**Background**

Industrial fire brigades at refineries and tank farms need to put water on fires that are too hot, toxic or unstable for a crew. We build fire equipment and want to offer them a tracked firefighting robot with a water cannon, driven by radio. It also scouts, with cameras and a gas detector.

**Goals**

- Throw 80 L/s, as a jet or as fog, from two hoses at up to 12 bar. One burst hose must not stop the other.
- Aim by radio at least 40° to each side, and from level to at least 75°.
- Hold the full jet at every aim without tipping.
- Drive at 1 m/s, climb and descend 30° stairs, and drag its hoses with a steady 2 kN.
- Work for 3 hours without a stop for energy.
- Carry 3 kg of instruments and look from at least 1.6 m above the floor.
- Drop its hoses by radio while they pull with 2 kN, so that it can retreat.
- Shield itself from radiant heat with its own water.
- Hold every axis where it is when power fails.

**Constraints**

- Parked for transport: at most 1,700 mm long, 1,100 mm wide and 1,600 mm high.
- Mass at most 750 kg. At least 120 mm of ground clearance under the hull.
- IP65, outdoors, in spray, smoke and mud.
- Hoses end in DN80 snap-in couplings with an 89 mm spigot.
- The cannon stands on a DN80 PN16 flange (eight M16 on a 160 mm circle), so that brigades can fit their own. Its spray port is G3/4.
- A dead robot is towed out by two points, with 2.3 kN on each.
- 60 robots a year. This is a premium product: cost matters, but reliability at the fire comes first.

# The design

**What the jet does to the robot**

1. *Recoil.* Water at 9 bar leaves at 42 m/s, so 80 L/s pushes back with 80 kg/s × 42 m/s = 3.4 kN. I design for 3.7 kN, which is about 10 bar at the nozzle.

2. *Tipping.* The nozzle's pivot is 686 mm above the floor, so the level jet tips the robot with 3.7 × 0.686 = 2.5 kN m. The weight holds 660 kg × 9.81 × 0.334 m = 2.2 kN m about the last road wheel (centre of mass estimated).
   - Ballast up to the 750 kg limit gives 2.46 kN m, still too little. A factor of 1.5 would take about 1,160 kg.
   - A nozzle on top of a straight riser would pivot at 836 mm and tip with 3.1 kN m. So a loop brings the water 150 mm forward and 150 mm down again.
   - Without feet, what remains is a limit in the controller, fed by a pressure sensor and an inclinometer: level up to 2.0 kN (about 60 L/s), the full 3.7 kN from 20° up, and 12 bar at the nozzle from 25° up.

**Water from hose to nozzle**

3. *Couplings.* Three bronze pawls hold each spigot against 12 bar × 89 mm bore = 7.5 kN. A ring with ramps draws them back. A cam lifts its lever by radio, or a hand does. The cam's 20 N m on a 15 mm throw gives 1.3 kN some 115 mm out, or about 150 N m on the ring. A hose pulling 2 kN asks for about 25 N m at a friction of 0.2. A check valve behind each spigot lets one hose work alone. Because 150 N m would fling off a charged hose too, a pressure switch on the fork cuts both release motors above 0.5 bar, which push with 0.3 kN. One switch sees either hose, since a check valve opens as soon as its hose has more pressure than the fork.

4. *Pipework.* It is 304 stainless. The main pipe, 88.9 × 3.2, sees 1.2 × 82.5 / 6.4 = 15 MPa. Two legs under the monitor's flange lead the recoil into the lid: 3.7 × 0.296 m = 1.1 kN m, or 5.7 kN on each of two M8 screws, 96 mm from the other pair. Aimed 25° to one side, the jet puts 6.3 kN on a single screw, and 7.7 kN once feet let it run level at 12 bar.

5. *Nozzle.* A 45° baffle leaves a throat of 2,040 mm² at the barrel's lip. The sliding sleeve leaves 3,170 mm² round the baffle, so the throat meters the flow in jet and fog alike. A valve on the G3/4 port feeds a curtain nozzle for cooling.

**Aiming**

6. *Worms.* The nozzle's axis crosses both pivot axes, so recoil asks no torque of the drives. Spur gears would need a brake on each axis. A single-start worm with a 4.6° helix locks above a friction of 0.08.
   - Elevation lifts about 11 kg at 250 mm, or 27 N m plus seal drag. The drive gives 3.9 × 52 × 0.4 = 81 N m.
   - Slew has seal drag and slope to overcome, and gets 2.3 × 52 × 0.4 = 48 N m.
   - Each swivel runs on two 80 × 110 × 20 taper bearings. Recoil passes 117 mm beside the middle of the elevation pair: 430 N m. The slew pair has its worst case with the nozzle upright, when recoil passes 150 mm in front of the axis: 560 N m, or 680 at 12 bar.

**Tracks, stairs and energy**

7. *Traction.* An engine needs clean air, so a 48 V, 120 Ah battery feeds two 2 kW motors through 35:1 reducers. Each sprocket gets 213 N m, 426 at peak, on a pitch radius of 137.5 mm: 3.1 kN together, 6.2 kN at peak. A 30° stair asks 660 × 9.81 × 0.5 = 3.2 kN plus rolling drag. Six M10 clamp each drive to the tub: 6 × 25 kN × 0.15 × 57 mm = 1,280 N m, against the brake's 18 × 35 = 630.

8. *Suspension.* Ten trailing arms with coil-overs. Each spring, compressed by 13 mm at 70 N/mm, puts about 670 N on its wheel, or 760 N at the front pair, whose springs lean more; ten carry 6.9 kN against a weight of 6.5. Road wheels are aluminium with rubber tyres. The sprockets are 42CrMo4, quenched and tempered.

**Hull, skin and lookout**

9. *Sealed tub.* Making the outer skin watertight would mean sealing every lamp, slot and aerial. Instead an 8 mm S235 tub under a gasketed lid holds battery, drives and electronics, and the cover over it may leak. The skin is all flat facets, so it needs no press tools.

10. *Lookout.* The head must see from 1.6 m, yet pass under 1.6 m. A Tr16 × 4 screw lifts it by 400 mm and locks above a friction of 0.09. It gives 0.8 N m × 2π / 4 mm × 0.35 = 440 N for about 12 kg. A belt would need a brake.

**Making, at 60 a year**

- Tub, plates and skins: laser-cut, bent, welded. Hem holes are slots and the cover stands on shims, because a welded cover is never true.
- Shafts, axles, wheels, sleeves, most nozzle parts: turned.
- Fork, stem, loop and elbow: sand cast in 304 round a core, with 5 mm walls beyond the fork.
- Swivel housings and pawls: investment cast, since bosses or bevels would cost much milling. The housing is then bored.
- Inlet collars: bores and grooves cut after welding, which would distort them.
- Top guide of the mast: milled acetal, which slides dry.
- Bought: tracks, battery, traction and gear motors, inverters, bearings, worm wheels, valves, cameras, radios.

**Cables**

- The aerials' leads enter the tub through glands. The other outside leads reach it by keyed M12 plugs on three boxes, which a hand reaches through the deck's opening. Each box plugs onto a socket in the lid. The pressure switch is wired through the left release motor.
- The monitor's leads cross the slew joint in free loops. The head's cable hangs from a clip in a loop that rolls up with the carriage.

**Assembly and service**

1. Weld and paint the tub; screw in the pivot pins.
2. Fit drives, sprockets, arms, side plates and wheels.
3. Fit the electronics tray; close the lid.
4. Bolt down the pipework and lift.
5. Lower the cover, plug in the leads, fit deck panel, mast shroud and head.
6. Mount the monitor.
7. Lever on the tracks, tension them, lock the idlers.
8. Raise the battery on its belly hatch; add the skirts.

In service the battery comes down on a jack with its hatch. A second hatch opens onto the drives.

**Check against the brief**

- 80 L/s: to be tested. The 75 mm bore runs at 18 m/s, the swivels' 68 mm sleeves at 22, and the bends, swivels and main valve cost pressure, so the hoses may need the full 12 bar.
- One hose alone: met by the check valves.
- Aim: met, ±45° and 0 to 88°.
- Full jet at every aim: **missed** below 20°, or below 25° with 12 bar at the nozzle. The limit lives in firmware still to be written, and the hand wheels bypass it. The stop button freezes the nozzle while water runs on, because the robot has no shut-off of its own. Two self-locking feet must swing down behind the tracks, 390 mm aft of the last road wheel: 660 kg × 9.81 × 0.724 m = 4.7 kN m, 1.5 times what a level jet at 12 bar tips with; aiming aside is still to be worked out, and grip to be tested, since that jet pushes with 3.4 kN × 12 / 9 = 4.5 kN against a weight of 6.5. That asks for a friction of 0.7, which wet ground may not give, so the feet need claws, or the limit must stay wherever they slip. A motor valve between main pipe and fork, behind the tail because the lid lies too close under the pipe, must close slowly at the stop button, and pass at most 60 L/s until the feet are down, whoever turns the hand wheels. Before a hose release it must open, to let off the pressure that it traps in the fork.
- Speed: met, 1.23 m/s.
- Stairs: thrust met for short climbs, above the motors' rating; grip and heating to be tested. Downhill with a full battery, the two 2 Ω brake resistors take 2 × 58.4² / 2 = 3.4 kW, against about 3.0 at full speed; to be tested too. So that the robot doesn't tip backwards, its centre of mass must lie lower than 334 mm / tan 30° = 578 mm; that height is still to be worked out.
- Hose drag: 3.1 kN rated thrust, less rolling drag; to be tested.
- 3 hours: holds up to a mean of 5.8 kWh / 3 h = 1.9 kW; to be tested.
- View: met, lens at 1,772 mm with 3 kg aboard.
- Hose release at 2 kN: met by calculation once the hose's pressure is off, since 12 bar alone push with 7.5 kN; to be tested. Until then the pressure switch blocks both release motors, so no hose drops by radio while the other still feeds. How much pressure a running hose holds when the switch closes is to be tested too.
- Heat shield: to be tested.
- Holding without power: met for the tracks, whose spring-applied brakes hold 2 × 630 N m / 137.5 mm = 9.2 kN against a stair's 3.2. Not yet shown for the rest: the worms lock above a friction of 0.08, the lift's screw above 0.09. Whether the greased worms hold while the jet shakes them is to be tested; if they, the lift's screw or the nozzle sleeve's actuator creep, their motors need brakes.
- Size: met as drawn, 1,501 × 957 × 1,428 mm with the nozzle up. Level, it reaches beyond the tracks. Whether feet and main valve fit into the 199 mm of length that are left is still to be checked.
- Mass: about 660 kg by estimate, without feet and main valve; to be weighed with them.
- Clearance: met, 135 mm under the hatches. The arm ends beside the tracks hang to 77 mm.
- IP65: to be tested.
- Interfaces: met. The eight M16 carry the recoil alone, with 0.5 kN each; with dowels, every other cannon's flange would have to be drilled for them.
- Towing: met, 2,300 N / 468 mm² = 5 MPa in each eye; a knob in the tail lifts both track brakes by cable. Feet left down must first be freed by hand.
- Cost: not costed.
- Also weak: the two tapers in each swivel face each other, so the bearings' effective spread is only about 15 mm, and the 680 N m at 12 bar load each slew bearing with some 45 kN. Check this against their static rating. The lid's stiffness under recoil needs a test too.

The model below still lacks the feet and the main valve. Both hold up its release.

design.py (build123d, millimetres) builds the pieces and their assembly, and ends with product, the parts list, where each made piece names the folder of its shop programs. Its other words: bodies: what moves as one, the first standing still; joins: how the copies of a body hold; joints: a tree, each at 0 in the pose drawn; stops: copies that meet at the end of a range; loops: pins that close a linkage; couples: gears, screws, belts and cables; followers: pushed along until they touch; springs: their two ends; cables: drawn only; order: each copy with the way it comes from, and how far; show: about six seconds of the product at work; bends: pressed aside as the other moves; yearly: how many are made in a year; spec: the ratings, loads, sizes and flows of such a product; drives: what moves each axis; tools: tool points with their payload. Part 1 of 6:

FILE: design.py
"""Tracked firefighting robot with a water monitor and a lifting sensor head. The nose points to -x; the left side is -y."""
import functools
from math import acos, asin, atan2, copysign, cos, degrees, hypot, pi, radians, sin, tan

from build123d import *


# ---------------------------------------------------------------- general
LEAD = 0.5  # lead-in chamfer of turned pieces
PRESS, SHAFT_PRESS = 0.02, 0.01  # interference of a bearing's outer ring, N7, and of an inner ring that turns, k5 to m5
HUB_PRESS = 0.03  # P7, for outer rings that turn in an aluminium wheel; these bearings are ordered with C3 play, and also set with retaining compound for 200 deg C
SEAM = 0.1  # root gap of welded sheet seams
EDGE_BREAK = 0.3  # the blanks of skirts, cover, mast and head are brushed to this before they are bent, welded and painted; their edges are drawn square
CLEAR = {3: 3.4, 4: 4.5, 5: 5.5, 6: 6.6, 8: 9, 10: 11, 12: 13.5, 16: 18}
PITCH = {3: 0.5, 4: 0.7, 5: 0.8, 6: 1, 8: 1.25, 10: 1.5, 12: 1.75, 16: 2, 24: 3}
G34, G34_PITCH = 26.44, 1.814  # ISO 228 G3/4
G12, G12_PITCH = 20.955, 1.814  # ISO 228 G1/2
G14, G14_PITCH = 13.16, 1.337  # ISO 228 G1/4
SIDES = (-1, 1)  # left, right

# ---------------------------------------------------------------- tub
TUB_T, TUB_BEND, TUB_HALF, BOW_ANGLE = 8, 12, 230, 60
TUB_FRONT, TUB_REAR, TUB_FLOOR, TUB_KNEE, TUB_TOP = -546, 656, 145, 250, 368
TUB_INSIDE = TUB_HALF - TUB_T
TUB_PROFILE = [(TUB_FRONT, TUB_TOP), (TUB_FRONT, TUB_KNEE), (TUB_FRONT + (TUB_KNEE - TUB_FLOOR) / tan(radians(BOW_ANGLE)), TUB_FLOOR), (TUB_REAR, TUB_FLOOR), (TUB_REAR, TUB_TOP)]
RIM_T, HATCH_FRONT, HATCH_REAR, HATCH_HALF = 12, -520, 616, 205
SHIM_T, LID_INSET, HEM_PLAY = 2, 4, 4  # the welded cover stands off the rim by a shim at each screw, and its screw holes are slots
GASKET_T, GASKET_SHEET, LID_T = 2, 2.5, 8  # a gasket as squeezed and as cut
LID_Z = TUB_TOP + RIM_T + GASKET_T
LID_TOP = LID_Z + LID_T
LID_SCREWS = [(-500 + 220 * k, s * 246) for s in SIDES for k in range(6)] + [(x, s * 105) for x in (-533, 629) for s in SIDES]
BULKHEAD_X, BULKHEAD_T, BULKHEAD_HOLE = 32, 6, (50, 225)
BAYS, BAY_OPENING, BAY_RIM, BAY_T, SUNK_HEAD_D = (-220, 290), (440, 384), 30, 8, 17.9  # the hatches in the belly, under the battery and under the drives
TOW_Y, TOW_Z, TOW_T = 120, 205, 15
SERVICE_Z, SERVICE_OPENING, SERVICE_RIM, SERVICE_T = 262, (164, 112), 20, 10  # the plate in the tail that carries the control board
CONTROL_Z, CONTROLS = 334, {"Charge socket": (-190, 22), "Key switch": (-135, 22), "Isolator": (135, 40), "Brake release": (190, 22)}  # (y, thread) in the tail, below the hoses

# ---------------------------------------------------------------- track and wheels
TRACK_Y, TRACK_W, BELT_T, TREAD_H, TRACK_PITCH = 375, 150, 16, 16, 72
GUIDE_IN, GUIDE_OUT, GUIDE_H = 11, 25, 18  # guide lugs either side of the sprocket
ROAD_D, ROAD_PITCH, TYRE_T = 140, 185, 7
ROAD_Z = TREAD_H + BELT_T + ROAD_D / 2
ROAD = [(ROAD_PITCH * k, ROAD_Z) for k in range(-2, 3)]
IDLER, IDLER_D = (-562, 306), 176
ROLLER_D = 90
ROLLERS = [(-488, 160), (-220, 381), (160, 381)]  # the approach wheel, then the two return rollers
WHEEL_Y, WHEEL_W, WHEEL_GROOVE, DISH_DEPTH = 308, 140, (38, 96), 14
LIP_W, INNER_SEAT, OUTER_SEAT = 7, 9, 102  # the lip seal, and where the 6006 and the 6204 begin in a wheel
AXLE_SPIGOT, AXLE_COLLAR, AXLE_THREAD, WASHER_T = 25, 45, 24, 2.5
CAP_D, CAP_PCD, SMALL_CAP_D, SMALL_CAP_PCD, CAP_T = 78, 64, 67, 57, 10
SPROCKET, SPROCKET_TEETH, SPROCKET_T, TOOTH_H = (574, 228), 12, 15, 11
SPROCKET_R = round(SPROCKET_TEETH * TRACK_PITCH / (2 * pi) - BELT_T / 2)
HUB_D, HUB_FLANGE_D, HUB_PCD, HUB_FLANGE_T, HUB_END = 70, 150, 124, 20, 40
DISC_D, DISC_T, RELIEF_PCD, RELIEF_D = 236, 10, 184, 30  # the discs that keep the guide lugs in line
SHAFT_D, SHAFT_Y, SHAFT_BEARINGS, SHAFT_KEYS, KEY_L, HUB_NOSE_D = 40, 90, (236, 292), (152, 372), 63, 58
HOUSING_PCD, HOUSING_FLANGE_D, HOUSING_FLANGE_T, HOUSING_END, SEAL_Y = 114, 150, 16, 323, 314
FACE_GROOVE_D, FACE_GROOVE_W, FACE_GROOVE_DEPTH, HOUSING_DOWEL_D, HOUSING_DOWEL_L = 135, 4, 2.3, 10, 28  # the groove takes an O-ring 132 x 3
DRIVE_Y, DRIVE_SIZE, REDUCER_SIZE = 152, 130, 140  # axis and frame of the traction motors, and their bevel gearboxes

# ---------------------------------------------------------------- suspension
PLATE_Y, PLATE_T, PLATE_TOP, PLATE_WAIST = 288, 12, 366, 300
ARM_Y, ARM_T, ARM_REACH, ARM_EYE = 266, 20, (140, -150), (96, -72)
BOSS_D, BOSS_Y, NIPPLE_Y, BUSH_D, BUSH_L, ARM_SEAL_D, ARM_SEAL_W, THRUST_T = 38, 235, 257.5, 28, 15, 32, 4, 1.5
PIVOT_D, PIVOT_SPIGOT, PIVOT_THREAD, PIVOT_KEY, PIVOT_SEAT, PIVOT_END = 25, 20, (16, 1.5), (12, 10), -7, -21  # seat and end: from the tub's outer face
PIVOTS = [(x - ARM_REACH[0], z - ARM_REACH[1]) for x, z in ROAD]
SHOCK_Y, SHOCK_L, SHOCK_EYE_W, SHOCK_BUMP, SHOCK_DROOP = 258, 168, 16, 27, 3
SHOCK_LEAN = (24, 5.5, 5.5, 5.5, 5.5)  # the first leans back to clear the tensioner
SHOCK_FEET = [(x + ARM_EYE[0], z + ARM_EYE[1]) for x, z in PIVOTS]
SHOCK_HEADS = [(x + SHOCK_L * sin(radians(a)), z + SHOCK_L * cos(radians(a))) for (x, z), a in zip(SHOCK_FEET, SHOCK_LEAN)]
SPRING_D, SPRING_WIRE, SPRING_L, SPRING_SEAT = 44, 7, 106, 20
SLIDE_L, SLIDE_NOSE, SLIDE_TOP, SLIDE_SOLE, SLIDE_CHIN, SLIDE_TRAVEL = 140, -31, 54, -25, -40, (-10, 28)  # the idler goes forward to tighten the track, and back to let it off
SLIDE_SCREWS, SLIDE_WASHER_T = [(102, 0), (96, 40), (126, 40)], 4  # from the idler's axle: a 22 mm socket passes its rim
SLIDE_TONGUE_W, SLIDE_TONGUE_T, BLOCK_X, BLOCK_W, TENSION_SCREW_L = 20, 10, -390, 22, 80

# ---------------------------------------------------------------- skirts
SKIRT_Y, SKIRT_RIM, SKIRT_T = 475, 20, 2
SKIRT = [(-534, 221), (-568, 290), (-568, 331), (-528, 393), (-260, 414), (195, 410), (562, 330), (606, 300), (622, 250), (-188, 244), (-224, 221)]
SKIRT_RIMS = range(7)  # the edges that carry a turned rim
SKIRT_POSTS = [(-403, 251), (-137, 325), (76, 325), (268, 280)]

# ---------------------------------------------------------------- cover: (x, half width, z) of its corners
SKIN_T, SKIN_BEND = 2, 2
NOSE_X, TAIL_X, HULL_HALF, HEM_Z = -550, 647, 265, 361
NOSE_RIDGE, NOSE_CORNER = (NOSE_X, 131, 507), (NOSE_X, HULL_HALF, 480)
BROW_X, BROW_Z = -480, 529
PEAK, WAIST, DECK_END = (38, 160, 596), (178, HULL_HALF, 517), (TAIL_X, 92, 522)
VENT_FOOT, VENT_END_X, TAIL_SHOULDER = (46, 182), 165, (TAIL_X, 252, 472)
TONGUE = [(139, 414), (83, 389)]  # (half width, z) of the hood's folded tongue
LAMP_Y, LAMP_Z, LAMP_D, WINDOW_Y, WINDOW_D, SONAR_Y, SONAR_D, SENSOR_Z = 205, 428, 60, -68, 40, 68, 12, 426
HEM_SCREW_Z, NOSE_SCREWS, SIDE_SCREWS = TUB_TOP + RIM_T / 2, (-213, 0, 213), (-320, 60, 581)
DECK_SCREWS = [(x, s * y) for x, y in ((58, 112), (403, 100), (627, 68)) for s in SIDES]
DECK_FRAME_T = 5
ANTENNA_Y, ANTENNA_X, BEACON_X, ANTENNA_Z, ANTENNA_HOLE = 185, (491, 580), 428, 474, 46
BRACKET_X, BRACKET_FOOT, BRACKET_W, BRACKET_T = (398, 612), 36, 56, 4
STOP_AT = (BEACON_X, ANTENNA_Y)  # the stop button stands free on the right haunch
PLINTH_T, PLINTH_FOOT, PLINTH_TOP, PLINTH_HALF = 1.5, (-388, 20), ((-378, 578), (-28, 601)), (110, 119)
PLINTH_SCREWS, PLINTH_POST, CLEAT, CABLE_HOLE = (-345, -302, -181, -66), (-236, 103), (18, 14, 10), (-135, 55, 40)

# ---------------------------------------------------------------- water pipe
PIPE_D, PIPE_WALL, PIPE_Z, PIPE_END, ELBOW_R = 88.9, 3.2, 440, 590, 114
FLANGE_D, FLANGE_T, FLANGE_PCD, FLANGE_Z = 200, 20, 160, 552  # EN 1092-1 DN80 PN16
LEG_Y, LEG_T, LEG_BEND, LEG_W, LEG_FOOT, LEG_SCREW = 50, 8, 12, 130, 122, (48, 104)
GUSSET_T, GUSSET_H = 6, 110
SADDLE_X, SADDLE_T, SADDLE_BEND, SADDLE_W, SADDLE_FOOT, SADDLE_SCREW = 545, 6, 9, 50, 82, 68
FORK_X, FORK_ANGLE, FORK_L, SENSOR_X, SENSOR_BOSS_L = 640, 27, 118, 330, 20
SUMP_AT, SUMP_D, SUMP_DROP = 65, 34, 54  # the boss for the drain cock, under the fork's right branch
GAUGE_AT = 85  # a like boss for the pressure switch, on top of the left branch
COCK_D = 20.955  # thread, major diameter
COCK_BORE = 10  # bore
COCK_L = 48  # length, end to end
COCK_DEEP = 11  # depth of the female thread
COCK_MALE = 10.5  # length of the male thread
COCK_AF = 25  # both hexagons, across flats
COCK_BALL = 14.0  # ball diameter
COCK_STEM = 5  # stem diameter
COCK_H = 30  # from the pipe's axis to the handle's top
COCK_REACH = 26  # length of the T handle

# ---------------------------------------------------------------- hose couplings: z runs to the mouth and x outboard
COLLAR_D, COLLAR_L, COLLAR_BORE, MOUTH_D, MOUTH_AT, INLET_SEAL = 108, 58, 89.2, 98, 43.3, 26.7
CHECK_D, CHECK_AT, CHECK_SEAT, CHECK_SEAL, CLAPPER_R, CLAPPER_T, CLAPPER_HINGE = 87, (4, 16), 9, 12, 37, 3, 4
PAWLS, PAWL_W, PAWL_Z, PAWL_ROUND, PAWL_PLAY = (60, 180, 300), 30, (34.2, 44.2), 3.2, 0.3
PAWL_NOSE, PAWL_BACK, PAWL_LIFT, LUG_R, LUG_D = 40.5, 58.5, 4.3, 57.3, 10
GARTER_R, GARTER_CORD, GARTER_Z, CIRCLIP_T = 52, 4, 38.5, 2.5
RING_Z, RING_T, RING_RAMP, RING_SWING, LEVER_L = 44.5, 6, 16, 19, 165
CAM_R, CAM_THROW, CAM_X, CAM_SQUARE = 26, 15, 102, 10  # half a turn lifts the lever 17 degrees
CAM_Y = CAM_THROW - CAM_R
RELEASE_HALF, RELEASE_Y, RELEASE_Z, RELEASE_SCREWS = 30, (-42, 25), (-34, 26), [(x, y) for x in (-21, 21) for y in (-33, 16)]  # the motor, about its shaft
MOUNT_T, ANCHOR_X, ANCHOR_Y, RETURN_Z = 6, 150, (-40, 8), 38.5

# ---------------------------------------------------------------- monitor
MONITOR_X, SLEW, ELEVATION = -270, 11, 88
SLEW_LIMIT, ELEVATION_TOP = 45, 88
SWIVEL_RANGES = [(-SLEW_LIMIT - SLEW, SLEW_LIMIT - SLEW), (-ELEVATION, ELEVATION_TOP - ELEVATION)]
LOOP_D, LOOP_BORE, LOOP_TOP, LOOP_DROP, LOOP_R, STEM_R, OUTLET_R = 85, 75, 836, 150, 86, 60, 76
LOOP_SPAN = hypot(LOOP_DROP, LOOP_DROP)
SWIVEL_Z, SWIVEL_L, SWIVEL_D, SWIVEL_BAND, HOUSING_L, SLEW_WORM_ANGLE = 631, 90, 122, 126, 87, 22.5
LOOP_Y = -OUTLET_R - SWIVEL_L
SEAL_BORE, SLEEVE_BORE, SEAL_Z, WEATHER_SEAL_Z, NUT_THREAD = 80, 68, 10.5, 83.7, 114
RACE_D, RACE_BORE, RACE_W, CUP_W, RACES = 110, 80, 20, 16, (20, 58)  # 32916 tapered roller bearings, face to face
WEEP_ANGLE, WEEP_Z, WEEP_D, GREASE_ANGLE = 45, 18, 3, 90  # the weep hole is the lowest point of both gear cases
MODULE, WHEEL_TEETH, WORM_PD, WHEEL_FACE, BACKLASH = 2, 52, 25, 16, 0.3
HELIX = degrees(asin(MODULE / WORM_PD))
WORM_LEAD = pi * MODULE / cos(radians(HELIX))
WORM_X, WORM_Z, WORM_HALF, WORM_SEAT, WORM_END = 64.7, 49, 24, 37, 172
WORM_BORE, WORM_JOURNAL, DRIVEN_JOURNAL = 32.02, 12 + SHAFT_PRESS, 11.98  # seats of the 6201 bearings; the driven end slides into its bearing, with a gap for retaining compound
BOSS_W, BOSS_HALF, BOSS_SCREW, GEARBOX_AT, DRIVE_PIN, CROSS_PIN = 44, 48, 16.5, 118, 74, 10
HAND_SHAFT_L, HAND_HUB, SWITCH_ANGLE, SWITCH = 178, 22, 135, (24, 30, 10)
MAGNET, GAP_R, STOP_ANGLE, STOP_TIP = (8, 3), 47.5, SLEW_LIMIT + 3, 48.5  # the wheel's toothless gap holds the limit switches' magnet, and its ends meet a stop screw
RISER_Y, RISER_TOP, VALVE_L, VALVE_ANGLE, NIPPLE_HEX, NIPPLE_END = -110, 906, 78, -25, 10, 13
DRAIN_D, DRAIN_AT, DRAIN_L = 26, 22, 30
MONITOR_BOX, MONITOR_BOX_AT, MONITOR_BOX_TILT, MONITOR_BOX_TURN, MONITOR_BOX_LID = (175, 140, 70), (52, 140, 804), 12, -22, 22  # placed by the middle of its underside
SHELF_T, SHELF_W, SHELF_FOOT, SHELF_REAR, SHELF_SCREWS = 4, 60, (68, 765), 84, [(x, y) for x in (41, 73) for y in (-45, 45)]  # the bracket under it

# ---------------------------------------------------------------- nozzle: distances from the elevation axis
BARREL_D, BARREL_BORE, BARREL_AT, BARREL_TIP, BARREL_FOOT_D, BARREL_THREAD = 88, 72, 100, 352, 94, 84
SPIDER_AT, SPIDER_T, SPIDER_D, BARREL_SEAL, ROOT_SEAL, ROOT_D, ROOT_END = 124, 12, 80, 268, 102.7, 85, 106
BAFFLE_D, BAFFLE_ROOT, BAFFLE_AT, BAFFLE_TIP = 72, 21, 335, 400  # its 45 degree cone leaves a throat of 2,040 mm2 at the barrel's lip: 80 L/s at 9 bar
SLEEVE_AT, SLEEVE_TIP, SLEEVE_THREAD, PATTERN_TRAVEL = 200, 354, 106, 40
SHAPER_D, SHAPER_CONE, SHAPER_END = 96, (308, 318), 360  # round the baffle the sleeve leaves 3,170 mm2, so that the throat meters the flow in every pattern
FOG_AT, FOG_BAND, FOG_FACE, FOG_TIP, FOG_D, FOG_TEETH, FOG_SLOT, FLUTES, FLUTE_W, FLUTE_R = 315, 358, 379, 388, 148, 32, 6.5, 12, 20, 64
CLAMP_AT, CLAMP_H, CLAMP_D, CLAMP_HALF, CLAMP_TIP, CLAMP_SLIT, JET_CAMERA_X, JET_CAMERA_D = 106, 38, 106, 20, -130, 3, -96, 24
CLAMP_SCREWS = [(x, z) for x in (-66, -119) for z in (9, 29)]
ACTUATOR_R, ACTUATOR_ANGLE, ACTUATOR_PIN, ACTUATOR_FLAT, ACTUATOR_SCREWS = 86, 133, 288, 52, [(0, -8), (0, 3)]

# ---------------------------------------------------------------- mast and head: y from the mast's middle
MAST_Y, MAST_FRONT, MAST_REAR, MAST_HALF, MAST_FOOT, MAST_TOP = 132, 152, 350, 65, 540, 1186
MAST_NOSE, MAST_SPLAY, MAST_SCREW, MAST_PORT = (39, 24), 2, (246, 995), (712, 30)
MAST_SCREWS = {-1: [MAST_SCREW], 1: [MAST_SCREW, (MAST_SCREW[0], 640)]}
LIFT_TRAVEL, CHANNEL_X, CHANNEL_LIP, CHANNEL_HALF, CHANNEL_T, CHANNEL_TOP = 400, (228, 345), 238, 57, 3, 1176
FOOT_T, FOOT_SCREWS, PAD_T = 8, [(x, s * 73) for x in (240, 330) for s in SIDES], 6
MOTOR_PLATE_Z, MOTOR_PLATE_T, SCREW_PLATE_Z, SCREW_PLATE_T, CARRIAGE_Z, CARRIAGE_T, GUIDE_Z, GUIDE_T = 520, 6, 566, 12, 600, 12, 1152, 20
SCREW_X, ROD_X, ROD_Y, ROD_D, EDGE_SCREWS, LIMIT_X = 258, 290, 33, 12, (248, 322), 296
POSTS, POST_WALL, PLUG_T, REAR_PLUG = ((188, 40), (322, 30)), 2, 8, (25, 50)  # (x, size) of each post; side and length of the rear one's plug
PLUG_SCREWS = [(POSTS[1][0] + x, z) for x in (-7, 7) for z in (1194, 1224)]
SOCKET_X, SOCKET_HALF, SOCKET_T, SOCKET_SCREWS = (154, 240), 34, 20, [(222, s * 18) for s in SIDES]  # the flange under the head, round the front post
WIPER_T, CLIP_AT, CLIP_REACH, CLIP_AXIS, CLIP_T = 3, (231, 820), 11.5, 5.3, 1.8  # the P-clip from which the head's cable hangs
HEAD_SCREWS = [(POSTS[0][0] - 11, -11), (POSTS[0][0] + 11, 11), (POSTS[1][0], 0)]
HEAD_T, HEAD_Z, HEAD_TOP, HEAD_REAR, HEAD_EAVES, HEAD_BILGE = 1.5, 1236, 1426, 338, 1401, 1281
HEAD_PLAN = [(99, 47), (119, 90), (174, 98), (HEAD_REAR, 98)]  # (x, half width)
ROOF_HALF, SOLE_HALF, CHIN_TOP, LENS_Z, LENS_D, HEAD_CAP_SCREWS, TAB_T = 68, 84, (1317, 1327), 1372, 36, (208, 302), 4

# ---------------------------------------------------------------- electrics
BATTERY, BATTERY_GRIP, VENT_AT, VENT_D = (420, 364, 225), (120, 30, 22), (-60, 130), 40
BATTERY_SCREWS = [(a * 180, s * 150) for a in SIDES for s in SIDES]
TAB_Z, TRAY_TAB_T, BUFFER_H, TRAY_T, TRAY_X, TRAY_HALF = 299, 6, 15, 6, (76, 540), 200
TRAY_Z = TAB_Z + TRAY_TAB_T + BUFFER_H
TRAY_TOP = TRAY_Z + TRAY_T
TRAY_MOUNTS = [(x, s * 188) for x in (110, 395) for s in SIDES]
EAR, EAR_T = 14, 3  # the two fixing ears of a boxed unit
INVERTER, CONVERTER, RADIO, CONTACTOR, FUSE, RESISTOR = (140, 100, 48), (110, 70, 38), (80, 56, 24), (50, 46, 46), (60, 36, 28), (335, 60, 30)
INCLINOMETER, DETECTOR = (50, 40, 24), (70, 60, 80)
# The units hang under the tray, facing the drive hatch: each one's size and its (x, y, turn).
INVERTER_X, INVERTER_Y, CONVERTER_X, RADIO_X, RADIO_Y, CONTACTOR_X, INCLINOMETER_AT, FUSE_X = 128, 88, 240, 335, 32, 450, (456, 61), 510
ON_TRAY = {"Inverter": (INVERTER, [(INVERTER_X, s * INVERTER_Y, 90) for s in SIDES]), "Converter": (CONVERTER, [(CONVERTER_X, 0, 90)]), "Radio": (RADIO, [(RADIO_X, s * RADIO_Y, 0) for s in SIDES]),
           "Contactor": (CONTACTOR, [(CONTACTOR_X, 0, 90)]), "Inclinometer": (INCLINOMETER, [(*INCLINOMETER_AT, 0)])}
TRAY_SLOT, RESISTOR_Y = (396, 416, -140, 140), 36
BOARD, BOARD_T, BOARD_LIFT, BOARD_HOLES = (150, 100), 1.6, 10, (140, 90)
PLUGS = {name: (45 * (k % 3 - 1), 38 * (k // 3 * 2 - 1)) for k, name in enumerate(("links", "drives", "power", "mast", "front", "tail"))} | {"tow": (22, -38)}  # on the board
JUNCTIONS = {"front": ((150, -105), 5), "tail": ((460, -112), 2), "mast": ((460, 112), 2)}  # each box's place, over its trunk's socket, and its pairs of M12 sockets
JUNCTION_W, JUNCTION_H, SOCKET_PITCH, PLUG_H, TRUNK_D = 60, 30, (22, 26), 36, 28
GLANDS = [(378, -150), (378, -184), (378, 184)]  # for the antennas' leads
DETECTOR_X, STOOL_H, STOOL_T = 262, 20, 3
SPLASH_X, SPLASH_TOP, SPLASH_LIP, HEAD_DRAIN_D = 140, 1342, 18, 6  # the wall behind the head's grilles


# ================================================================ modelling helpers
UP, DOWN = (Align.CENTER, Align.CENTER, Align.MIN), (Align.CENTER, Align.CENTER, Align.MAX)


def level(z):
    return Plane.XY.offset(z)


def on_circle(pcd, count, start=0.0):
    return [(pcd / 2 * cos(radians(start + 360 * k / count)), pcd / 2 * sin(radians(start + 360 * k / count))) for k in range(count)]


def corners(width, height):
    return [(a * width / 2, b * height / 2) for a in SIDES for b in SIDES]


def outline(points, radius=0.0, plane=Plane.XY):
    """A sketch of one polygon, its corners rounded."""
    area = sum(a[0] * b[1] - a[1] * b[0] for a, b in zip(points, [*points[1:], points[0]]))
    with BuildSketch(plane) as sketch:
        Polygon(*(points if area > 0 else points[::-1]), align=None)
        if radius:
            fillet(sketch.vertices(), radius)
    return sketch.sketch


def oblong(x0, x1, y0, y1, radius=0.0, plane=Plane.XY):
    return outline([(x0, y0), (x1, y0), (x1, y1), (x0, y1)], radius, plane)


def belt_round(wheels):
    """The straight runs of a belt laid anticlockwise round (centre, radius) wheels: (start, end, outward angle)."""
    runs = []
    for ((x0, y0), r0), ((x1, y1), r1) in zip(wheels, [*wheels[1:], wheels[0]]):
        out = atan2(y1 - y0, x1 - x0) - acos((r0 - r1) / hypot(x1 - x0, y1 - y0))
        runs.append(((x0 + r0 * cos(out), y0 + r0 * sin(out)), (x1 + r1 * cos(out), y1 + r1 * sin(out)), out))
    return runs


def wrapped(wheels):
    """A sketch of all that such a belt encloses."""
    runs = belt_round(wheels)
    with BuildSketch() as sketch:
        with BuildLine():
            for (start, end, out), (onward, _, out_next), ((x, y), r) in zip(runs, [*runs[1:], runs[0]], [*wheels[1:], wheels[0]]):
                Line(start, end)
                middle = out + (out_next - out) % (2 * pi) / 2
                ThreePointArc(end, (x + r * cos(middle), y + r * sin(middle)), onward)
        make_face()
    return sketch.sketch


def stepped(outside, bore=(), start=0.0, lead=LEAD):
    """The half section of a turned piece from (diameter, up to z) steps; a pair of diameters is a taper. Free corners get a lead-in."""
    def flank(steps, sign):
        ends = [d if isinstance(d, tuple) else (d, d) for d, _ in steps]
        points, z0 = [], start
        for k, ((d0, d1), (_, z1)) in enumerate(zip(ends, steps)):
            free = [lead and d0 == d1 and d0 > 0 and all(sign * (d0 - d) > 2 * lead for e in others for d in e) for others in (ends[:k], ends[k + 1:])]
            points += [(d0 / 2 - sign * lead, z0), (d0 / 2, z0 + lead)] if free[0] else [(d0 / 2, z0)]
            points += [(d1 / 2, z1 - lead), (d1 / 2 - sign * lead, z1)] if free[1] else [(d1 / 2, z1)]
            z0 = z1
        return points
    points = flank(outside, 1) + flank(bore or [(0, outside[-1][1])], -1)[::-1]
    return outline([p for p, q in zip(points, [*points[1:], points[0]]) if p != q], plane=Plane.XZ)


def drill(plane, spots, d, depth):
    """Holes that go into the piece from the plane."""
    for spot in spots:
        add(Solid.make_cylinder(d / 2, depth, Plane(plane.from_local_coords(spot), z_dir=-plane.z_dir)), mode=Mode.SUBTRACT)


def pierce(plane, spots, d, reach=3.0):
    """Holes through a sheet whose face is the plane."""
    drill(plane.offset(1), spots, d, reach + 1)


def slots(plane, lines, width):
    """A sketch of round-ended slots, each given by the centres of its ends."""
    with BuildSketch(plane) as sketch:
        for (x0, y0), (x1, y1) in lines:
            with Locations(((x0 + x1) / 2, (y0 + y1) / 2)):
                SlotCenterToCenter(hypot(x1 - x0, y1 - y0), width, rotation=degrees(atan2(y1 - y0, x1 - x0)))
    return sketch.sketch


def keyway(floor, middle, length, width):
    """A sketch of a DIN 6885 A keyway on the +x side of a shaft along z."""
    return slots(Plane.YZ.offset(floor), [((0, middle - (length - width) / 2), (0, middle + (length - width) / 2))], width)


def facet_plane(points):
    """The plane of a flat facet; its corners run anticlockwise seen from outside."""
    points = [Vector(p) for p in points]
    normal = sum((a.cross(b) for a, b in zip(points, [*points[1:], points[0]])), Vector()).normalized()
    across = Vector(1, 0, 0) if abs(normal.X) < 0.9 else Vector(0, 1, 0)
    return Plane(points[0], x_dir=across - normal * across.dot(normal), z_dir=normal)


def on_facet(points, x=None, y=None, z=None):
    """The point of a facet's plane that has the two given coordinates."""
    plane, given = facet_plane(points), [x, y, z]
    k, normal = given.index(None), tuple(plane.z_dir)
    given[k] = (plane.z_dir.dot(plane.origin) - sum(n * g for n, g in zip(normal, given) if g is not None)) / normal[k]
    return tuple(given)


def flat_spot(points, **where):
    """The same point in the facet's own plane."""
    spot = facet_plane(points).to_local_coords(Vector(on_facet(points, **where)))
    return spot.X, spot.Y


def facing(points, **where):
    """A place on a facet, z pointing out of it."""
    return facet_plane(points).location * Pos(*flat_spot(points, **where))


def outward(facets, centre):
    """Facets wound so that they face away from the centre."""
    return {name: points if facet_plane(points).z_dir.dot(Vector(points[0]) - Vector(centre)) > 0 else points[::-1] for name, points in facets.items()}


def both_sides(facets):
    """Facets given on the right side, and their mirror images on the left."""
    return {f"{side} {name}": [(x, s * y, z) for x, y, z in points] for name, points in facets.items() for side, s in (("left", -1), ("right", 1))}


def across(*points):
    """A facet that spans the middle, from its corners on the right side."""
    return [*points, *((x, -y, z) for x, y, z in points[::-1])]


def chain(profile, half):
    """Facets of a strip bent along y; the sheet lies to the left of the (x, z) profile's direction."""
    return {k: [(x0, -half, z0), (x0, half, z0), (x1, half, z1), (x1, -half, z1)] for k, ((x0, z0), (x1, z1)) in enumerate(zip(profile, profile[1:]))}


def folded(shell, names, thickness, radius, gap=SEAM):
    """Sheet metal behind the named facets of a shell. Each is bent from an earlier one; at every other shared edge it stops short, for a seam."""
    planes = {name: facet_plane(points) for name, points in shell.items()}
    edges = {name: [(Vector(a), Vector(b)) for a, b in zip(points, [*points[1:], points[0]])] for name, points in shell.items()}
    shared = {(name, other): (a, b) for name in names for a, b in edges[name] for other in shell if other != name
              if any((a - d).length + (b - c).length < 0.01 for c, d in edges[other])}
    bends = [next((parent, name) for parent in names[:k] if (parent, name) in shared) for k, name in enumerate(names) if k]

    def turn(name, other, a, b):
        return atan2(planes[name].z_dir.cross(planes[other].z_dir).dot((b - a).normalized()), planes[name].z_dir.dot(planes[other].z_dir))

    def setback(angle, bent):
        return (radius * bent + thickness * (angle > 0)) * tan(abs(angle) / 2) + (0 if bent else gap / 2)

    faces = {}
    for name in names:
        face = Face(Wire.make_polygon(shell[name]))
        for a, b in edges[name]:
            for other in (o for o in shell if o != name and any((a - d).length + (b - c).length < 0.01 for c, d in edges[o])):
                back = setback(turn(name, other, a, b), (name, other) in bends or (other, name) in bends)
                along = (b - a).normalized()
                inward, p, q = planes[name].z_dir.cross(along), a - along * 2 * back, b + along * 2 * back
                face = max(face.cut(Face(Wire.make_polygon([p - inward * 0.01, q - inward * 0.01, q + inward * back, p + inward * back]))).faces(), key=lambda f: f.area)
        faces[name] = face
    solids = [Solid.extrude(faces[name], planes[name].z_dir * -thickness) for name in names]
    for parent, name in bends:
        a, b = shared[parent, name]
        along, angle, normal = (b - a).normalized(), turn(parent, name, a, b), planes[parent].z_dir
        back = setback(angle, True)
        feet = {parent: a + normal.cross(along) * back, name: a - planes[name].z_dir.cross(along) * back}
        spans = [[(Vector(v) - a).dot(along) for v in faces[n].vertices() if (Vector(v) - foot).cross(along).length < 1e-4] for n, foot in feet.items()]
        p, q = (feet[parent] + along * s for s in (max(map(min, spans)), min(map(max, spans))))
        axis = Axis(p - normal * (radius + thickness) if angle > 0 else p + normal * radius, along if angle > 0 else -along)
        solids.append(Solid.revolve(Face(Wire.make_polygon([p, q, q - normal * thickness, p - normal * thickness])), degrees(abs(angle)), axis))
    return solids[0].fuse(*solids[1:], tol=1e-4).clean() if bends else solids[0]


def pipe(d, start, heading, *moves):
    """A round bar along straights (a length) and right-angle bends ((radius, new heading))."""
    at, way, solids = Vector(start), Vector(heading), []
    for move in moves:
        if isinstance(move, tuple):
            radius, onward = move[0], Vector(move[1])
            solids.append(Solid.make_torus(radius, d / 2, Plane(at + onward * radius, x_dir=-onward, z_dir=way.cross(onward)), major_angle=90))
            at, way = at + (way + onward) * radius, onward
        elif move:
            solids.append(Solid.make_cylinder(d / 2, move, Plane(at, z_dir=way)))
            at += way * move
    return solids[0].fuse(*solids[1:]) if solids[1:] else solids[0]


def outboard(side, x, y, z):
    """A place on the left (-1) or right (1) side, its z pointing away from the middle and its x to the rear."""
    return Plane((x, side * y, z), x_dir=(1, 0, 0), z_dir=(0, side, 0)).location


def upright(side, x, y, z, thickness):
    """The place of a flat plate that is drawn in side view and reaches from y outward."""
    return outboard(-1, x, y if side < 0 else -y - thickness, z)


FLIP = Rot(180, 0, 0)


# ================================================================ the faceted skins
def cover_facets():
    vent_foot = on_facet([NOSE_RIDGE, NOSE_CORNER, WAIST], x=VENT_FOOT[0], y=VENT_FOOT[1])
    brow = on_facet([NOSE_RIDGE, vent_foot, PEAK], x=BROW_X, z=BROW_Z)
    vent, haunch = [PEAK, vent_foot, WAIST], [PEAK, DECK_END, TAIL_SHOULDER]
    apart = [on_facet(vent, x=VENT_END_X, y=y)[2] - on_facet(haunch, x=VENT_END_X, y=y)[2] for y in (0, 1)]
    vent_end = on_facet(haunch, x=VENT_END_X, y=apart[0] / (apart[0] - apart[1]))
    tail_corner = on_facet([vent_end, WAIST, TAIL_SHOULDER], x=TAIL_X, y=HULL_HALF)
    nose_hem, tail_hem = (NOSE_X, HULL_HALF, HEM_Z), (TAIL_X, HULL_HALF, HEM_Z)
    tongue = [NOSE_RIDGE, *((NOSE_X, y, z) for y, z in TONGUE)]
    facets = both_sides({"side": [nose_hem, NOSE_CORNER, WAIST, tail_corner, tail_hem], "shoulder": [NOSE_RIDGE, NOSE_CORNER, WAIST, vent_foot],
                         "strip": [NOSE_RIDGE, vent_foot, PEAK, brow], "vent": [PEAK, vent_foot, WAIST, vent_end],
                         "bevel": [vent_end, WAIST, tail_corner, TAIL_SHOULDER], "haunch": [PEAK, vent_end, TAIL_SHOULDER, DECK_END]})
    facets |= {"hood": across(brow, PEAK), "brow": across(NOSE_RIDGE, brow), "tongue": across(*tongue), "deck": across(PEAK, DECK_END),
               "nose": across(nose_hem, NOSE_CORNER, *tongue), "tail": across(tail_hem, tail_corner, TAIL_SHOULDER, DECK_END)}
    return outward(facets, (0, 0, HEM_Z))


COVER = cover_facets()


def plinth_half(x):
    return PLINTH_HALF[0] + (PLINTH_HALF[1] - PLINTH_HALF[0]) * (x - PLINTH_FOOT[0]) / (PLINTH_FOOT[1] - PLINTH_FOOT[0])


def plinth_facets():
    toe, heel = ((x, plinth_half(x), on_facet(COVER["hood"], x=x, y=0)[2] + lift) for x, lift in zip(PLINTH_FOOT, (SEAM, SEAM + PLINTH_T)))
    front, rear = ((x, plinth_half(x), z) for x, z in PLINTH_TOP)
    sole = (heel[0], heel[1], heel[2] - PLINTH_T)
    lip = (toe[0], toe[1], toe[2] + PLINTH_T / 2)
    facets = {"top": across(front, rear), "front": across(lip, front), "ramp": across(rear, heel)} | both_sides({"side": [toe, lip, front, rear, heel, sole]})
    return outward(facets, (MONITOR_X, 0, PIPE_Z))


def mast_facets():
    foot, top = ([(MAST_FRONT, nose, z), (MAST_FRONT + MAST_SPLAY * (MAST_HALF - nose), MAST_HALF, z), (MAST_REAR, MAST_HALF, z)] for nose, z in zip(MAST_NOSE, (MAST_FOOT, MAST_TOP)))
    facets = {"front": across(foot[0], top[0]), "back": across(foot[2], top[2]), "cap": across(*top)}
    return outward(facets | both_sides({"cheek": [*foot[:2], *top[1::-1]], "side": [*foot[1:], *top[:0:-1]]}), (SCREW_X, 0, MAST_SCREW[1]))


def head_facets():
    (chin_x, chin_y), (corner_x, corner_y), *_, (_, full) = HEAD_PLAN

    def chamfer_facet(half, edge, chine):
        nose = chin_x + (corner_x - chin_x) * (half - chin_y) / (corner_y - chin_y)
        return [(x, y, edge + (chine - edge) * (y - half) / (full - half)) for x, y in [(nose, half), *HEAD_PLAN[1:], (HEAD_REAR, half)]]

    top, foot = chamfer_facet(ROOF_HALF, HEAD_TOP, HEAD_EAVES), chamfer_facet(SOLE_HALF, HEAD_Z, HEAD_BILGE)
    jaw, chin, lip = (chin_x, chin_y, HEAD_Z), (chin_x, chin_y, CHIN_TOP[0]), (*top[0][:2], CHIN_TOP[1])
    walls = {"corner": [jaw, foot[0], foot[1], top[1], top[0], lip, chin]} | {name: [foot[k], foot[k + 1], top[k + 1], top[k]] for k, name in ((1, "cheek"), (2, "side"))}
    facets = {"front": across(lip, top[0]), "shelf": across(chin, lip), "chin": across(jaw, chin), "roof": across(top[0], top[4]), "floor": across(jaw, foot[0], foot[4]),
              "back": across(foot[4], foot[3], top[3], top[4])}
    return outward(facets | both_sides(walls | {"eaves": top, "bilge": foot}), (SCREW_X, 0, HEAD_BILGE))


def skirt_facets(side):
    face, back = ([(x, side * y, z) for x, z in SKIRT] for y in (SKIRT_Y, SKIRT_Y - SKIRT_RIM))
    return outward({"face": face} | {k: [face[k], face[k + 1], back[k + 1], back[k]] for k in SKIRT_RIMS}, (0, side * TRACK_Y, PLATE_WAIST))


PLINTH, MAST, HEAD = plinth_facets(), mast_facets(), head_facets()
HAND = {-1: "left", 1: "right"}


# ================================================================ tub and lid
SERVICE_SCREWS = [(a * (SERVICE_OPENING[0] + SERVICE_RIM) / 2, b * (SERVICE_OPENING[1] + SERVICE_RIM) / 2) for a in (-1, 0, 1) for b in (-1, 0, 1) if a or b]
BAY_SCREWS = [(a * (BAY_OPENING[0] + BAY_RIM) / 4, b * (BAY_OPENING[1] + BAY_RIM) / 4) for a in range(-2, 3) for b in range(-2, 3) if 2 in (abs(a), abs(b))]


def hatch_outline(opening, rim, plane=Plane.XY):
    return outline([corners(opening[0] + 2 * rim, opening[1] + 2 * rim)[k] for k in (0, 2, 3, 1)], 6 + rim / 4, plane)


def make_tub_floor():
    tail = Plane((TUB_REAR, 0, SERVICE_Z), x_dir=(0, 1, 0), z_dir=(1, 0, 0))
    with BuildPart() as floor:
        add(folded(chain(TUB_PROFILE, TUB_INSIDE), [2, 1, 0, 3], TUB_T, TUB_BEND))
        extrude(hatch_outline(SERVICE_OPENING, 0, tail), -TUB_T, mode=Mode.SUBTRACT)
        drill(tail, SERVICE_SCREWS, 6, TUB_T)
        for bay in (Plane((x, 0, TUB_FLOOR + TUB_T)) for x in BAYS):
            extrude(hatch_outline(BAY_OPENING, 0, bay), -TUB_T, mode=Mode.SUBTRACT)
            drill(bay, BAY_SCREWS, 8, TUB_T)
        for y, d in CONTROLS.values():
            drill(tail, [(y, CONTROL_Z - SERVICE_Z)], d + 0.5, TUB_T)
    return floor.part


def hatch_gasket(opening, rim, screws, hole):
    with BuildPart() as gasket:
        extrude(hatch_outline(opening, rim), GASKET_SHEET)
        extrude(hatch_outline(opening, 0), GASKET_SHEET, mode=Mode.SUBTRACT)
        drill(level(GASKET_SHEET), screws, hole, GASKET_SHEET)
    return gasket.part


def make_service_gasket():
    return hatch_gasket(SERVICE_OPENING, SERVICE_RIM, SERVICE_SCREWS, CLEAR[6])


def make_hatch_gasket():
    return hatch_gasket(BAY_OPENING, BAY_RIM, BAY_SCREWS, CLEAR[8])


def belly_hatch(screws, tapped=()):
    """z = 0 is its outer face, in which the heads of its ISO 10642 screws lie flush."""
    with BuildPart() as hatch:
        extrude(hatch_outline(BAY_OPENING, BAY_RIM), -BAY_T)
        with Locations(*screws):
            CounterSinkHole(CLEAR[8] / 2, SUNK_HEAD_D / 2, counter_sink_angle=90)
        drill(Plane.XY, tapped, 4, BAY_T)
    return hatch.part


def make_battery_hatch():
    """The battery stands on it; with the robot on ramps or over a pit, a trolley jack lowers the two as one."""
    return belly_hatch(BAY_SCREWS + BATTERY_SCREWS)


def make_drive_hatch():
    """Opens onto motors, brakes and all that hangs under the tray; it is also the brake resistors' heat sink."""
    return belly_hatch(BAY_SCREWS, [spot for s in SIDES for spot in ears(RESISTOR, (0, s * RESISTOR_Y))])


def make_service_plate():
    """z = 0 is its inner face; the holes for the board's standoffs are blind."""
    with BuildPart() as plate:
        extrude(hatch_outline(SERVICE_OPENING, SERVICE_RIM), -SERVICE_T)
        drill(Plane.XY, SERVICE_SCREWS, CLEAR[6], SERVICE_T)
        drill(Plane.XY, corners(*BOARD_HOLES), 3, SERVICE_T - 3)
    return plate.part


HOUSING_SCREWS, HOUSING_DOWELS = on_circle(HOUSING_PCD, 4, 45) + on_circle(HOUSING_PCD, 2), on_circle(HOUSING_PCD, 2, 90)


def make_tub_side():
    drive = Plane((*SPROCKET, TUB_T))
    with BuildPart() as wall:
        with BuildSketch() as plate:
            add(outline(TUB_PROFILE))
            fillet(plate.vertices().filter_by(lambda v: v.Y < TUB_TOP - 1), TUB_BEND + TUB_T)
        extrude(amount=TUB_T)
        drill(level(TUB_T), PIVOTS, BOSS_D + 0.2, TUB_T)
        drill(level(TUB_T), SHOCK_HEADS, 16.2, TUB_T)
        drill(drive, [(0, 0)], 80.4, TUB_T)
        drill(drive, HOUSING_SCREWS, CLEAR[10], TUB_T)
        drill(drive, HOUSING_DOWELS, HOUSING_DOWEL_D, TUB_T)
    return wall.part


def deck_outline(inset):
    return oblong(NOSE_X + SKIN_T + inset, TAIL_X - SKIN_T - inset, SKIN_T + inset - HULL_HALF, HULL_HALF - SKIN_T - inset, 4)


def make_tub_rim():
    inset, depth = SHIM_T, 12
    with BuildPart() as rim:
        extrude(deck_outline(inset), RIM_T)
        extrude(oblong(HATCH_REAR, TUB_REAR, -TUB_HALF, TUB_HALF), RIM_T)
        extrude(oblong(HATCH_FRONT, HATCH_REAR, -HATCH_HALF, HATCH_HALF, 8), RIM_T, mode=Mode.SUBTRACT)
        drill(level(RIM_T), LID_SCREWS, 8, RIM_T)
        drill(Plane((NOSE_X + SKIN_T + inset, 0, RIM_T / 2), x_dir=(0, 1, 0), z_dir=(-1, 0, 0)), [(y, 0) for y in NOSE_SCREWS], 5, depth)
        for side in SIDES:
            drill(Plane(outboard(side, 0, HULL_HALF - SKIN_T - inset, RIM_T / 2)), [(x, 0) for x in SIDE_SCREWS], 5, depth)
    return rim.part


def make_lid_gasket():
    with BuildPart() as gasket:
        extrude(deck_outline(LID_INSET), GASKET_SHEET)
        extrude(oblong(HATCH_FRONT, HATCH_REAR, -HATCH_HALF, HATCH_HALF, 8), GASKET_SHEET, mode=Mode.SUBTRACT)
        drill(level(GASKET_SHEET), LID_SCREWS, CLEAR[8], GASKET_SHEET)
    return gasket.part


def ears(size, at):
    return [(at[0] + s * (size[0] + EAR) / 2, at[1]) for s in SIDES]


LEG_SCREWS = [(MONITOR_X + x, y) for x, y in corners(2 * LEG_SCREW[0], 2 * LEG_SCREW[1])]
SADDLE_SCREWS = [(SADDLE_X, s * SADDLE_SCREW) for s in SIDES]
LIFT_SCREWS = [(x, MAST_Y + y) for x, y in FOOT_SCREWS]
BRACKET_SCREWS = [(x, s * ANTENNA_Y + y) for s in SIDES for x in (BRACKET_X[0] + BRACKET_FOOT - 12, BRACKET_X[1] - BRACKET_FOOT + 12) for y in (-17, 17)]
BOX_SIZES = {name: (pairs * SOCKET_PITCH[0] + 14, JUNCTION_W, JUNCTION_H) for name, (_, pairs) in JUNCTIONS.items()}
BOX_SPOTS = [at for at, _ in JUNCTIONS.values()]
JUNCTION_SCREWS = [spot for at, size in zip(BOX_SPOTS, BOX_SIZES.values()) for spot in ears(size, at)]


def make_lid():
    with BuildPart() as lid:
        extrude(deck_outline(LID_INSET), LID_T)
        top = level(LID_T)
        drill(top, LID_SCREWS, CLEAR[8], LID_T)
        drill(top, LEG_SCREWS + SADDLE_SCREWS + LIFT_SCREWS, 8, LID_T)
        drill(top, BRACKET_SCREWS + JUNCTION_SCREWS, 4, LID_T)
        drill(top, GLANDS, 20, LID_T)  # M20 x 1.5 cable glands
        drill(top, BOX_SPOTS, TRUNK_D + 0.5, LID_T)
        drill(top, [VENT_AT], VENT_D + 0.5, LID_T)
    return lid.part


def make_bulkhead():
    low = TUB_FLOOR + TUB_T
    with BuildPart() as wall:
        extrude(oblong(-TUB_INSIDE, TUB_INSIDE, low, TUB_TOP), BULKHEAD_T)
        for side in SIDES:  # clears a pivot's socket
            extrude(oblong(side * (TUB_HALF + PIVOT_END - 2), side * TUB_HALF, PIVOTS[0][1] - 22, PIVOTS[0][1] + 22, 6), BULKHEAD_T, mode=Mode.SUBTRACT)
        drill(level(BULKHEAD_T), [(s * BULKHEAD_HOLE[0], BULKHEAD_HOLE[1]) for s in SIDES], 44, BULKHEAD_T)
    return wall.part


def make_tray_tab():
    with BuildPart() as tab:
        extrude(oblong(-16, 16, -12, TUB_INSIDE - abs(TRAY_MOUNTS[0][1])), TRAY_TAB_T)
        drill(level(TRAY_TAB_T), [(0, 0)], 6, TRAY_TAB_T)
    return tab.part

def make_tow_eye():
    with BuildPart() as eye:
        with BuildSketch():
            with BuildLine():
                Polyline((38, 28), (0, 38), (0, -38), (38, -28))
                TangentArc((38, -28), (38, 28), tangent=(38, 10))
            make_face()
        extrude(amount=TOW_T)
        drill(level(TOW_T), [(32, 0)], 28, TOW_T)
    return eye.part


def hung(x, y, turn):
    """A unit's place under the tray."""
    return Pos(x, y, TRAY_Z) * Rot(0, 0, turn) * FLIP


def ear_screws(size, places):
    return [place * Pos(x, y, EAR_T) for place in places for x, y in ears(size, (0, 0))]


FUSE_AT = hung(FUSE_X, 0, 90)
UNIT_SCREWS, FUSE_SCREWS = [screw for size, spots in ON_TRAY.values() for screw in ear_screws(size, [hung(*spot) for spot in spots])], ear_screws(FUSE, [FUSE_AT])


def make_tray():
    with BuildPart() as tray:
        extrude(oblong(*TRAY_X, -TRAY_HALF, TRAY_HALF, 6), TRAY_T)
        extrude(oblong(*TRAY_SLOT, 8), TRAY_T, mode=Mode.SUBTRACT)
        drill(level(TRAY_T), TRAY_MOUNTS, CLEAR[6], TRAY_T)
        drill(level(TRAY_T), [(screw.position.X, screw.position.Y) for screw in UNIT_SCREWS + FUSE_SCREWS], 4, TRAY_T)
    return tray.part


def make_control_board():
    with BuildPart() as board:
        extrude(oblong(-BOARD[0] / 2, BOARD[0] / 2, -BOARD[1] / 2, BOARD[1] / 2), BOARD_T)
        drill(level(BOARD_T), corners(*BOARD_HOLES), 3.2, BOARD_T)
    return board.part


# ================================================================ suspension and wheels
# Each pivot pin lies in a bore at both ends. In a 2 g landing on one pair of wheels it bears 160 MPa, and its bushes 80.
SOCKET_FACE, JOURNAL_D, JOURNAL_END = BOSS_Y - THRUST_T - 0.2 - TUB_HALF, PIVOT_D - 0.02, PLATE_Y - TUB_HALF
PIVOT_TIP, BOSS_L, PIN_TAP = JOURNAL_END + PLATE_T - 1, ARM_Y + ARM_T - BOSS_Y, 32


def make_pivot_socket():
    """Welded into the tub's side, whose outer face is z = 0."""
    with BuildPart() as socket:
        revolve(stepped([(24, PIVOT_SEAT - 4), (BOSS_D, 0), (50, SOCKET_FACE)], [(PIVOT_THREAD[0], PIVOT_SEAT), (PIVOT_D, SOCKET_FACE)], PIVOT_END), Axis.Z)
    return socket.part


def pivot_pin_blank(stock=0.0):
    """As turned, with stock on the journal for grinding."""
    thread_d, (flats, key_depth) = PIVOT_THREAD[0], PIVOT_KEY
    with BuildPart() as blank:
        revolve(stepped([(thread_d, PIVOT_SEAT - 2.5), (thread_d - 2.3, PIVOT_SEAT), (JOURNAL_D + stock, JOURNAL_END), (PIVOT_SPIGOT - 0.1, PIVOT_TIP)],
                        [(0, PIVOT_TIP - PIN_TAP), (10, PIVOT_TIP - key_depth - 0.4), ((10, flats), PIVOT_TIP - key_depth), (flats, PIVOT_TIP - LEAD), ((flats, flats + 2 * LEAD), PIVOT_TIP)], PIVOT_END), Axis.Z)
    return blank.part


def make_pivot_pin():
    """A hexagon key screws it into its socket, and out again when it is worn; its spigot enters the side plate."""
    with BuildPart() as pin:
        add(pivot_pin_blank())
        extrude(hexagon(PIVOT_KEY[0] + 0.1, PIVOT_TIP), 3 - PIVOT_KEY[1], mode=Mode.SUBTRACT)
    return pin.part


def make_shock_pin():
    length, collar = PLATE_Y - TUB_HALF, SHOCK_Y - SHOCK_EYE_W / 2 - TUB_HALF
    with BuildPart() as pin:
        revolve(stepped([(16, 0), (26, collar), (15.95, length)], [(0, length - 22), (10, length)], -TUB_T), Axis.Z)
    return pin.part


def make_pin_spacer():
    length = PLATE_Y - SHOCK_Y - SHOCK_EYE_W / 2
    with BuildPart() as spacer:
        revolve(stepped([(22, length)], [(16.2, length)]), Axis.Z)
    return spacer.part


def make_side_plate():
    (ax, az), nose, tail, (ahead, back) = ROLLERS[0], IDLER[0] - 18, SHOCK_HEADS[-1][0] + 30, SLIDE_TRAVEL
    with BuildPart() as plate:
        with BuildSketch():
            add(outline([(nose, PLATE_TOP - 14), (nose, PIVOTS[0][1] + 8), (ax - 28, az - 26), (ax + 26, az - 26), (SKIRT_POSTS[0][0] + 24, SKIRT_POSTS[0][1] - 22),
                         *(p for x, z in PIVOTS[1:-1] for p in ((x - 30, z - 28), (x + 26, z - 28), (x + 56, PLATE_WAIST), (x + ROAD_PITCH - 58, PLATE_WAIST))),
                         (PIVOTS[-1][0] - 30, PIVOTS[-1][1] - 28), (PIVOTS[-1][0] + 40, PIVOTS[-1][1] - 28), (tail, PLATE_WAIST + 10), (tail, PLATE_TOP + 4),
                         *(p for x, z in ROLLERS[:0:-1] for p in ((x + 44, PLATE_TOP + 4), (x + 20, z + 26), (x - 20, z + 26), (x - 44, PLATE_TOP + 4))),
                         (PIVOTS[0][0], PLATE_TOP + 4)], 14))
            add(slots(Plane.XY, [((nose - 20, IDLER[1]), (IDLER[0] + back, IDLER[1]))], AXLE_COLLAR + 0.6), mode=Mode.SUBTRACT)
            for (first, up), last in ((SLIDE_SCREWS[0], SLIDE_L), (SLIDE_SCREWS[1], SLIDE_SCREWS[2][0])):
                add(slots(Plane.XY, [((IDLER[0] + first + ahead, IDLER[1] + up), (IDLER[0] + last + back, IDLER[1] + up))], SLIDE_TONGUE_T + 0.6), mode=Mode.SUBTRACT)
        extrude(amount=PLATE_T)
        drill(level(PLATE_T), SHOCK_HEADS + SKIRT_POSTS, CLEAR[10], PLATE_T)
        drill(level(PLATE_T), PIVOTS, PIVOT_SPIGOT, PLATE_T)
        drill(level(PLATE_T), ROLLERS, AXLE_SPIGOT, PLATE_T)
    return plate.part


def make_idler_slide():
    """Its chin and top bear on the side plate either side of the axle's slot; its sole clears the first arm, and its heel the first spring."""
    with BuildPart() as slide:
        extrude(outline([(SLIDE_NOSE, SLIDE_CHIN), (-6, SLIDE_CHIN), (12, SLIDE_SOLE), (SLIDE_L - 12, SLIDE_SOLE), (SLIDE_L, SLIDE_SOLE + 12), (SLIDE_L, SLIDE_TOP), (SLIDE_NOSE, SLIDE_TOP)], 8), ARM_T)
        extrude(oblong(SLIDE_L - SLIDE_TONGUE_W, SLIDE_L, -SLIDE_TONGUE_T / 2 - SEAM, SLIDE_TONGUE_T / 2 + SEAM), ARM_T, mode=Mode.SUBTRACT)
        drill(level(ARM_T), [(0, 0)], AXLE_SPIGOT, ARM_T)
        drill(level(ARM_T), SLIDE_SCREWS, 10, ARM_T)
    return slide.part


def make_slide_tongue():
    """Reaches out through the side plate's slot, to where a spanner gets at the screw that pushes it."""
    with BuildPart() as tongue:
        extrude(oblong(-SLIDE_TONGUE_W, 0, -ARM_T - PLATE_T - BLOCK_W / 2, BLOCK_W / 2), SLIDE_TONGUE_T / 2, both=True)
    return tongue.part


def make_tension_block():
    with BuildPart() as block:
        extrude(oblong(-18, 18, -BLOCK_W / 2, BLOCK_W / 2), ARM_T)
        drill(level(ARM_T), [(0, 0)], 10, ARM_T)
    return block.part


def make_arm_plate():
    with BuildPart() as arm:
        extrude(wrapped([((0, 0), 28), (ARM_REACH, 25), (ARM_EYE, 14)]), ARM_T)
        drill(level(ARM_T), [(ROLLERS[0][0] - PIVOTS[0][0], ROLLERS[0][1] - PIVOTS[0][1])], 52, ARM_T)  # clears the approach wheel's nut
        drill(level(ARM_T), [(0, 0)], BOSS_D + 0.3, ARM_T)
        drill(level(ARM_T), [ARM_REACH], AXLE_SPIGOT, ARM_T)
        drill(level(ARM_T), [ARM_EYE], 10, ARM_T)
    return arm.part
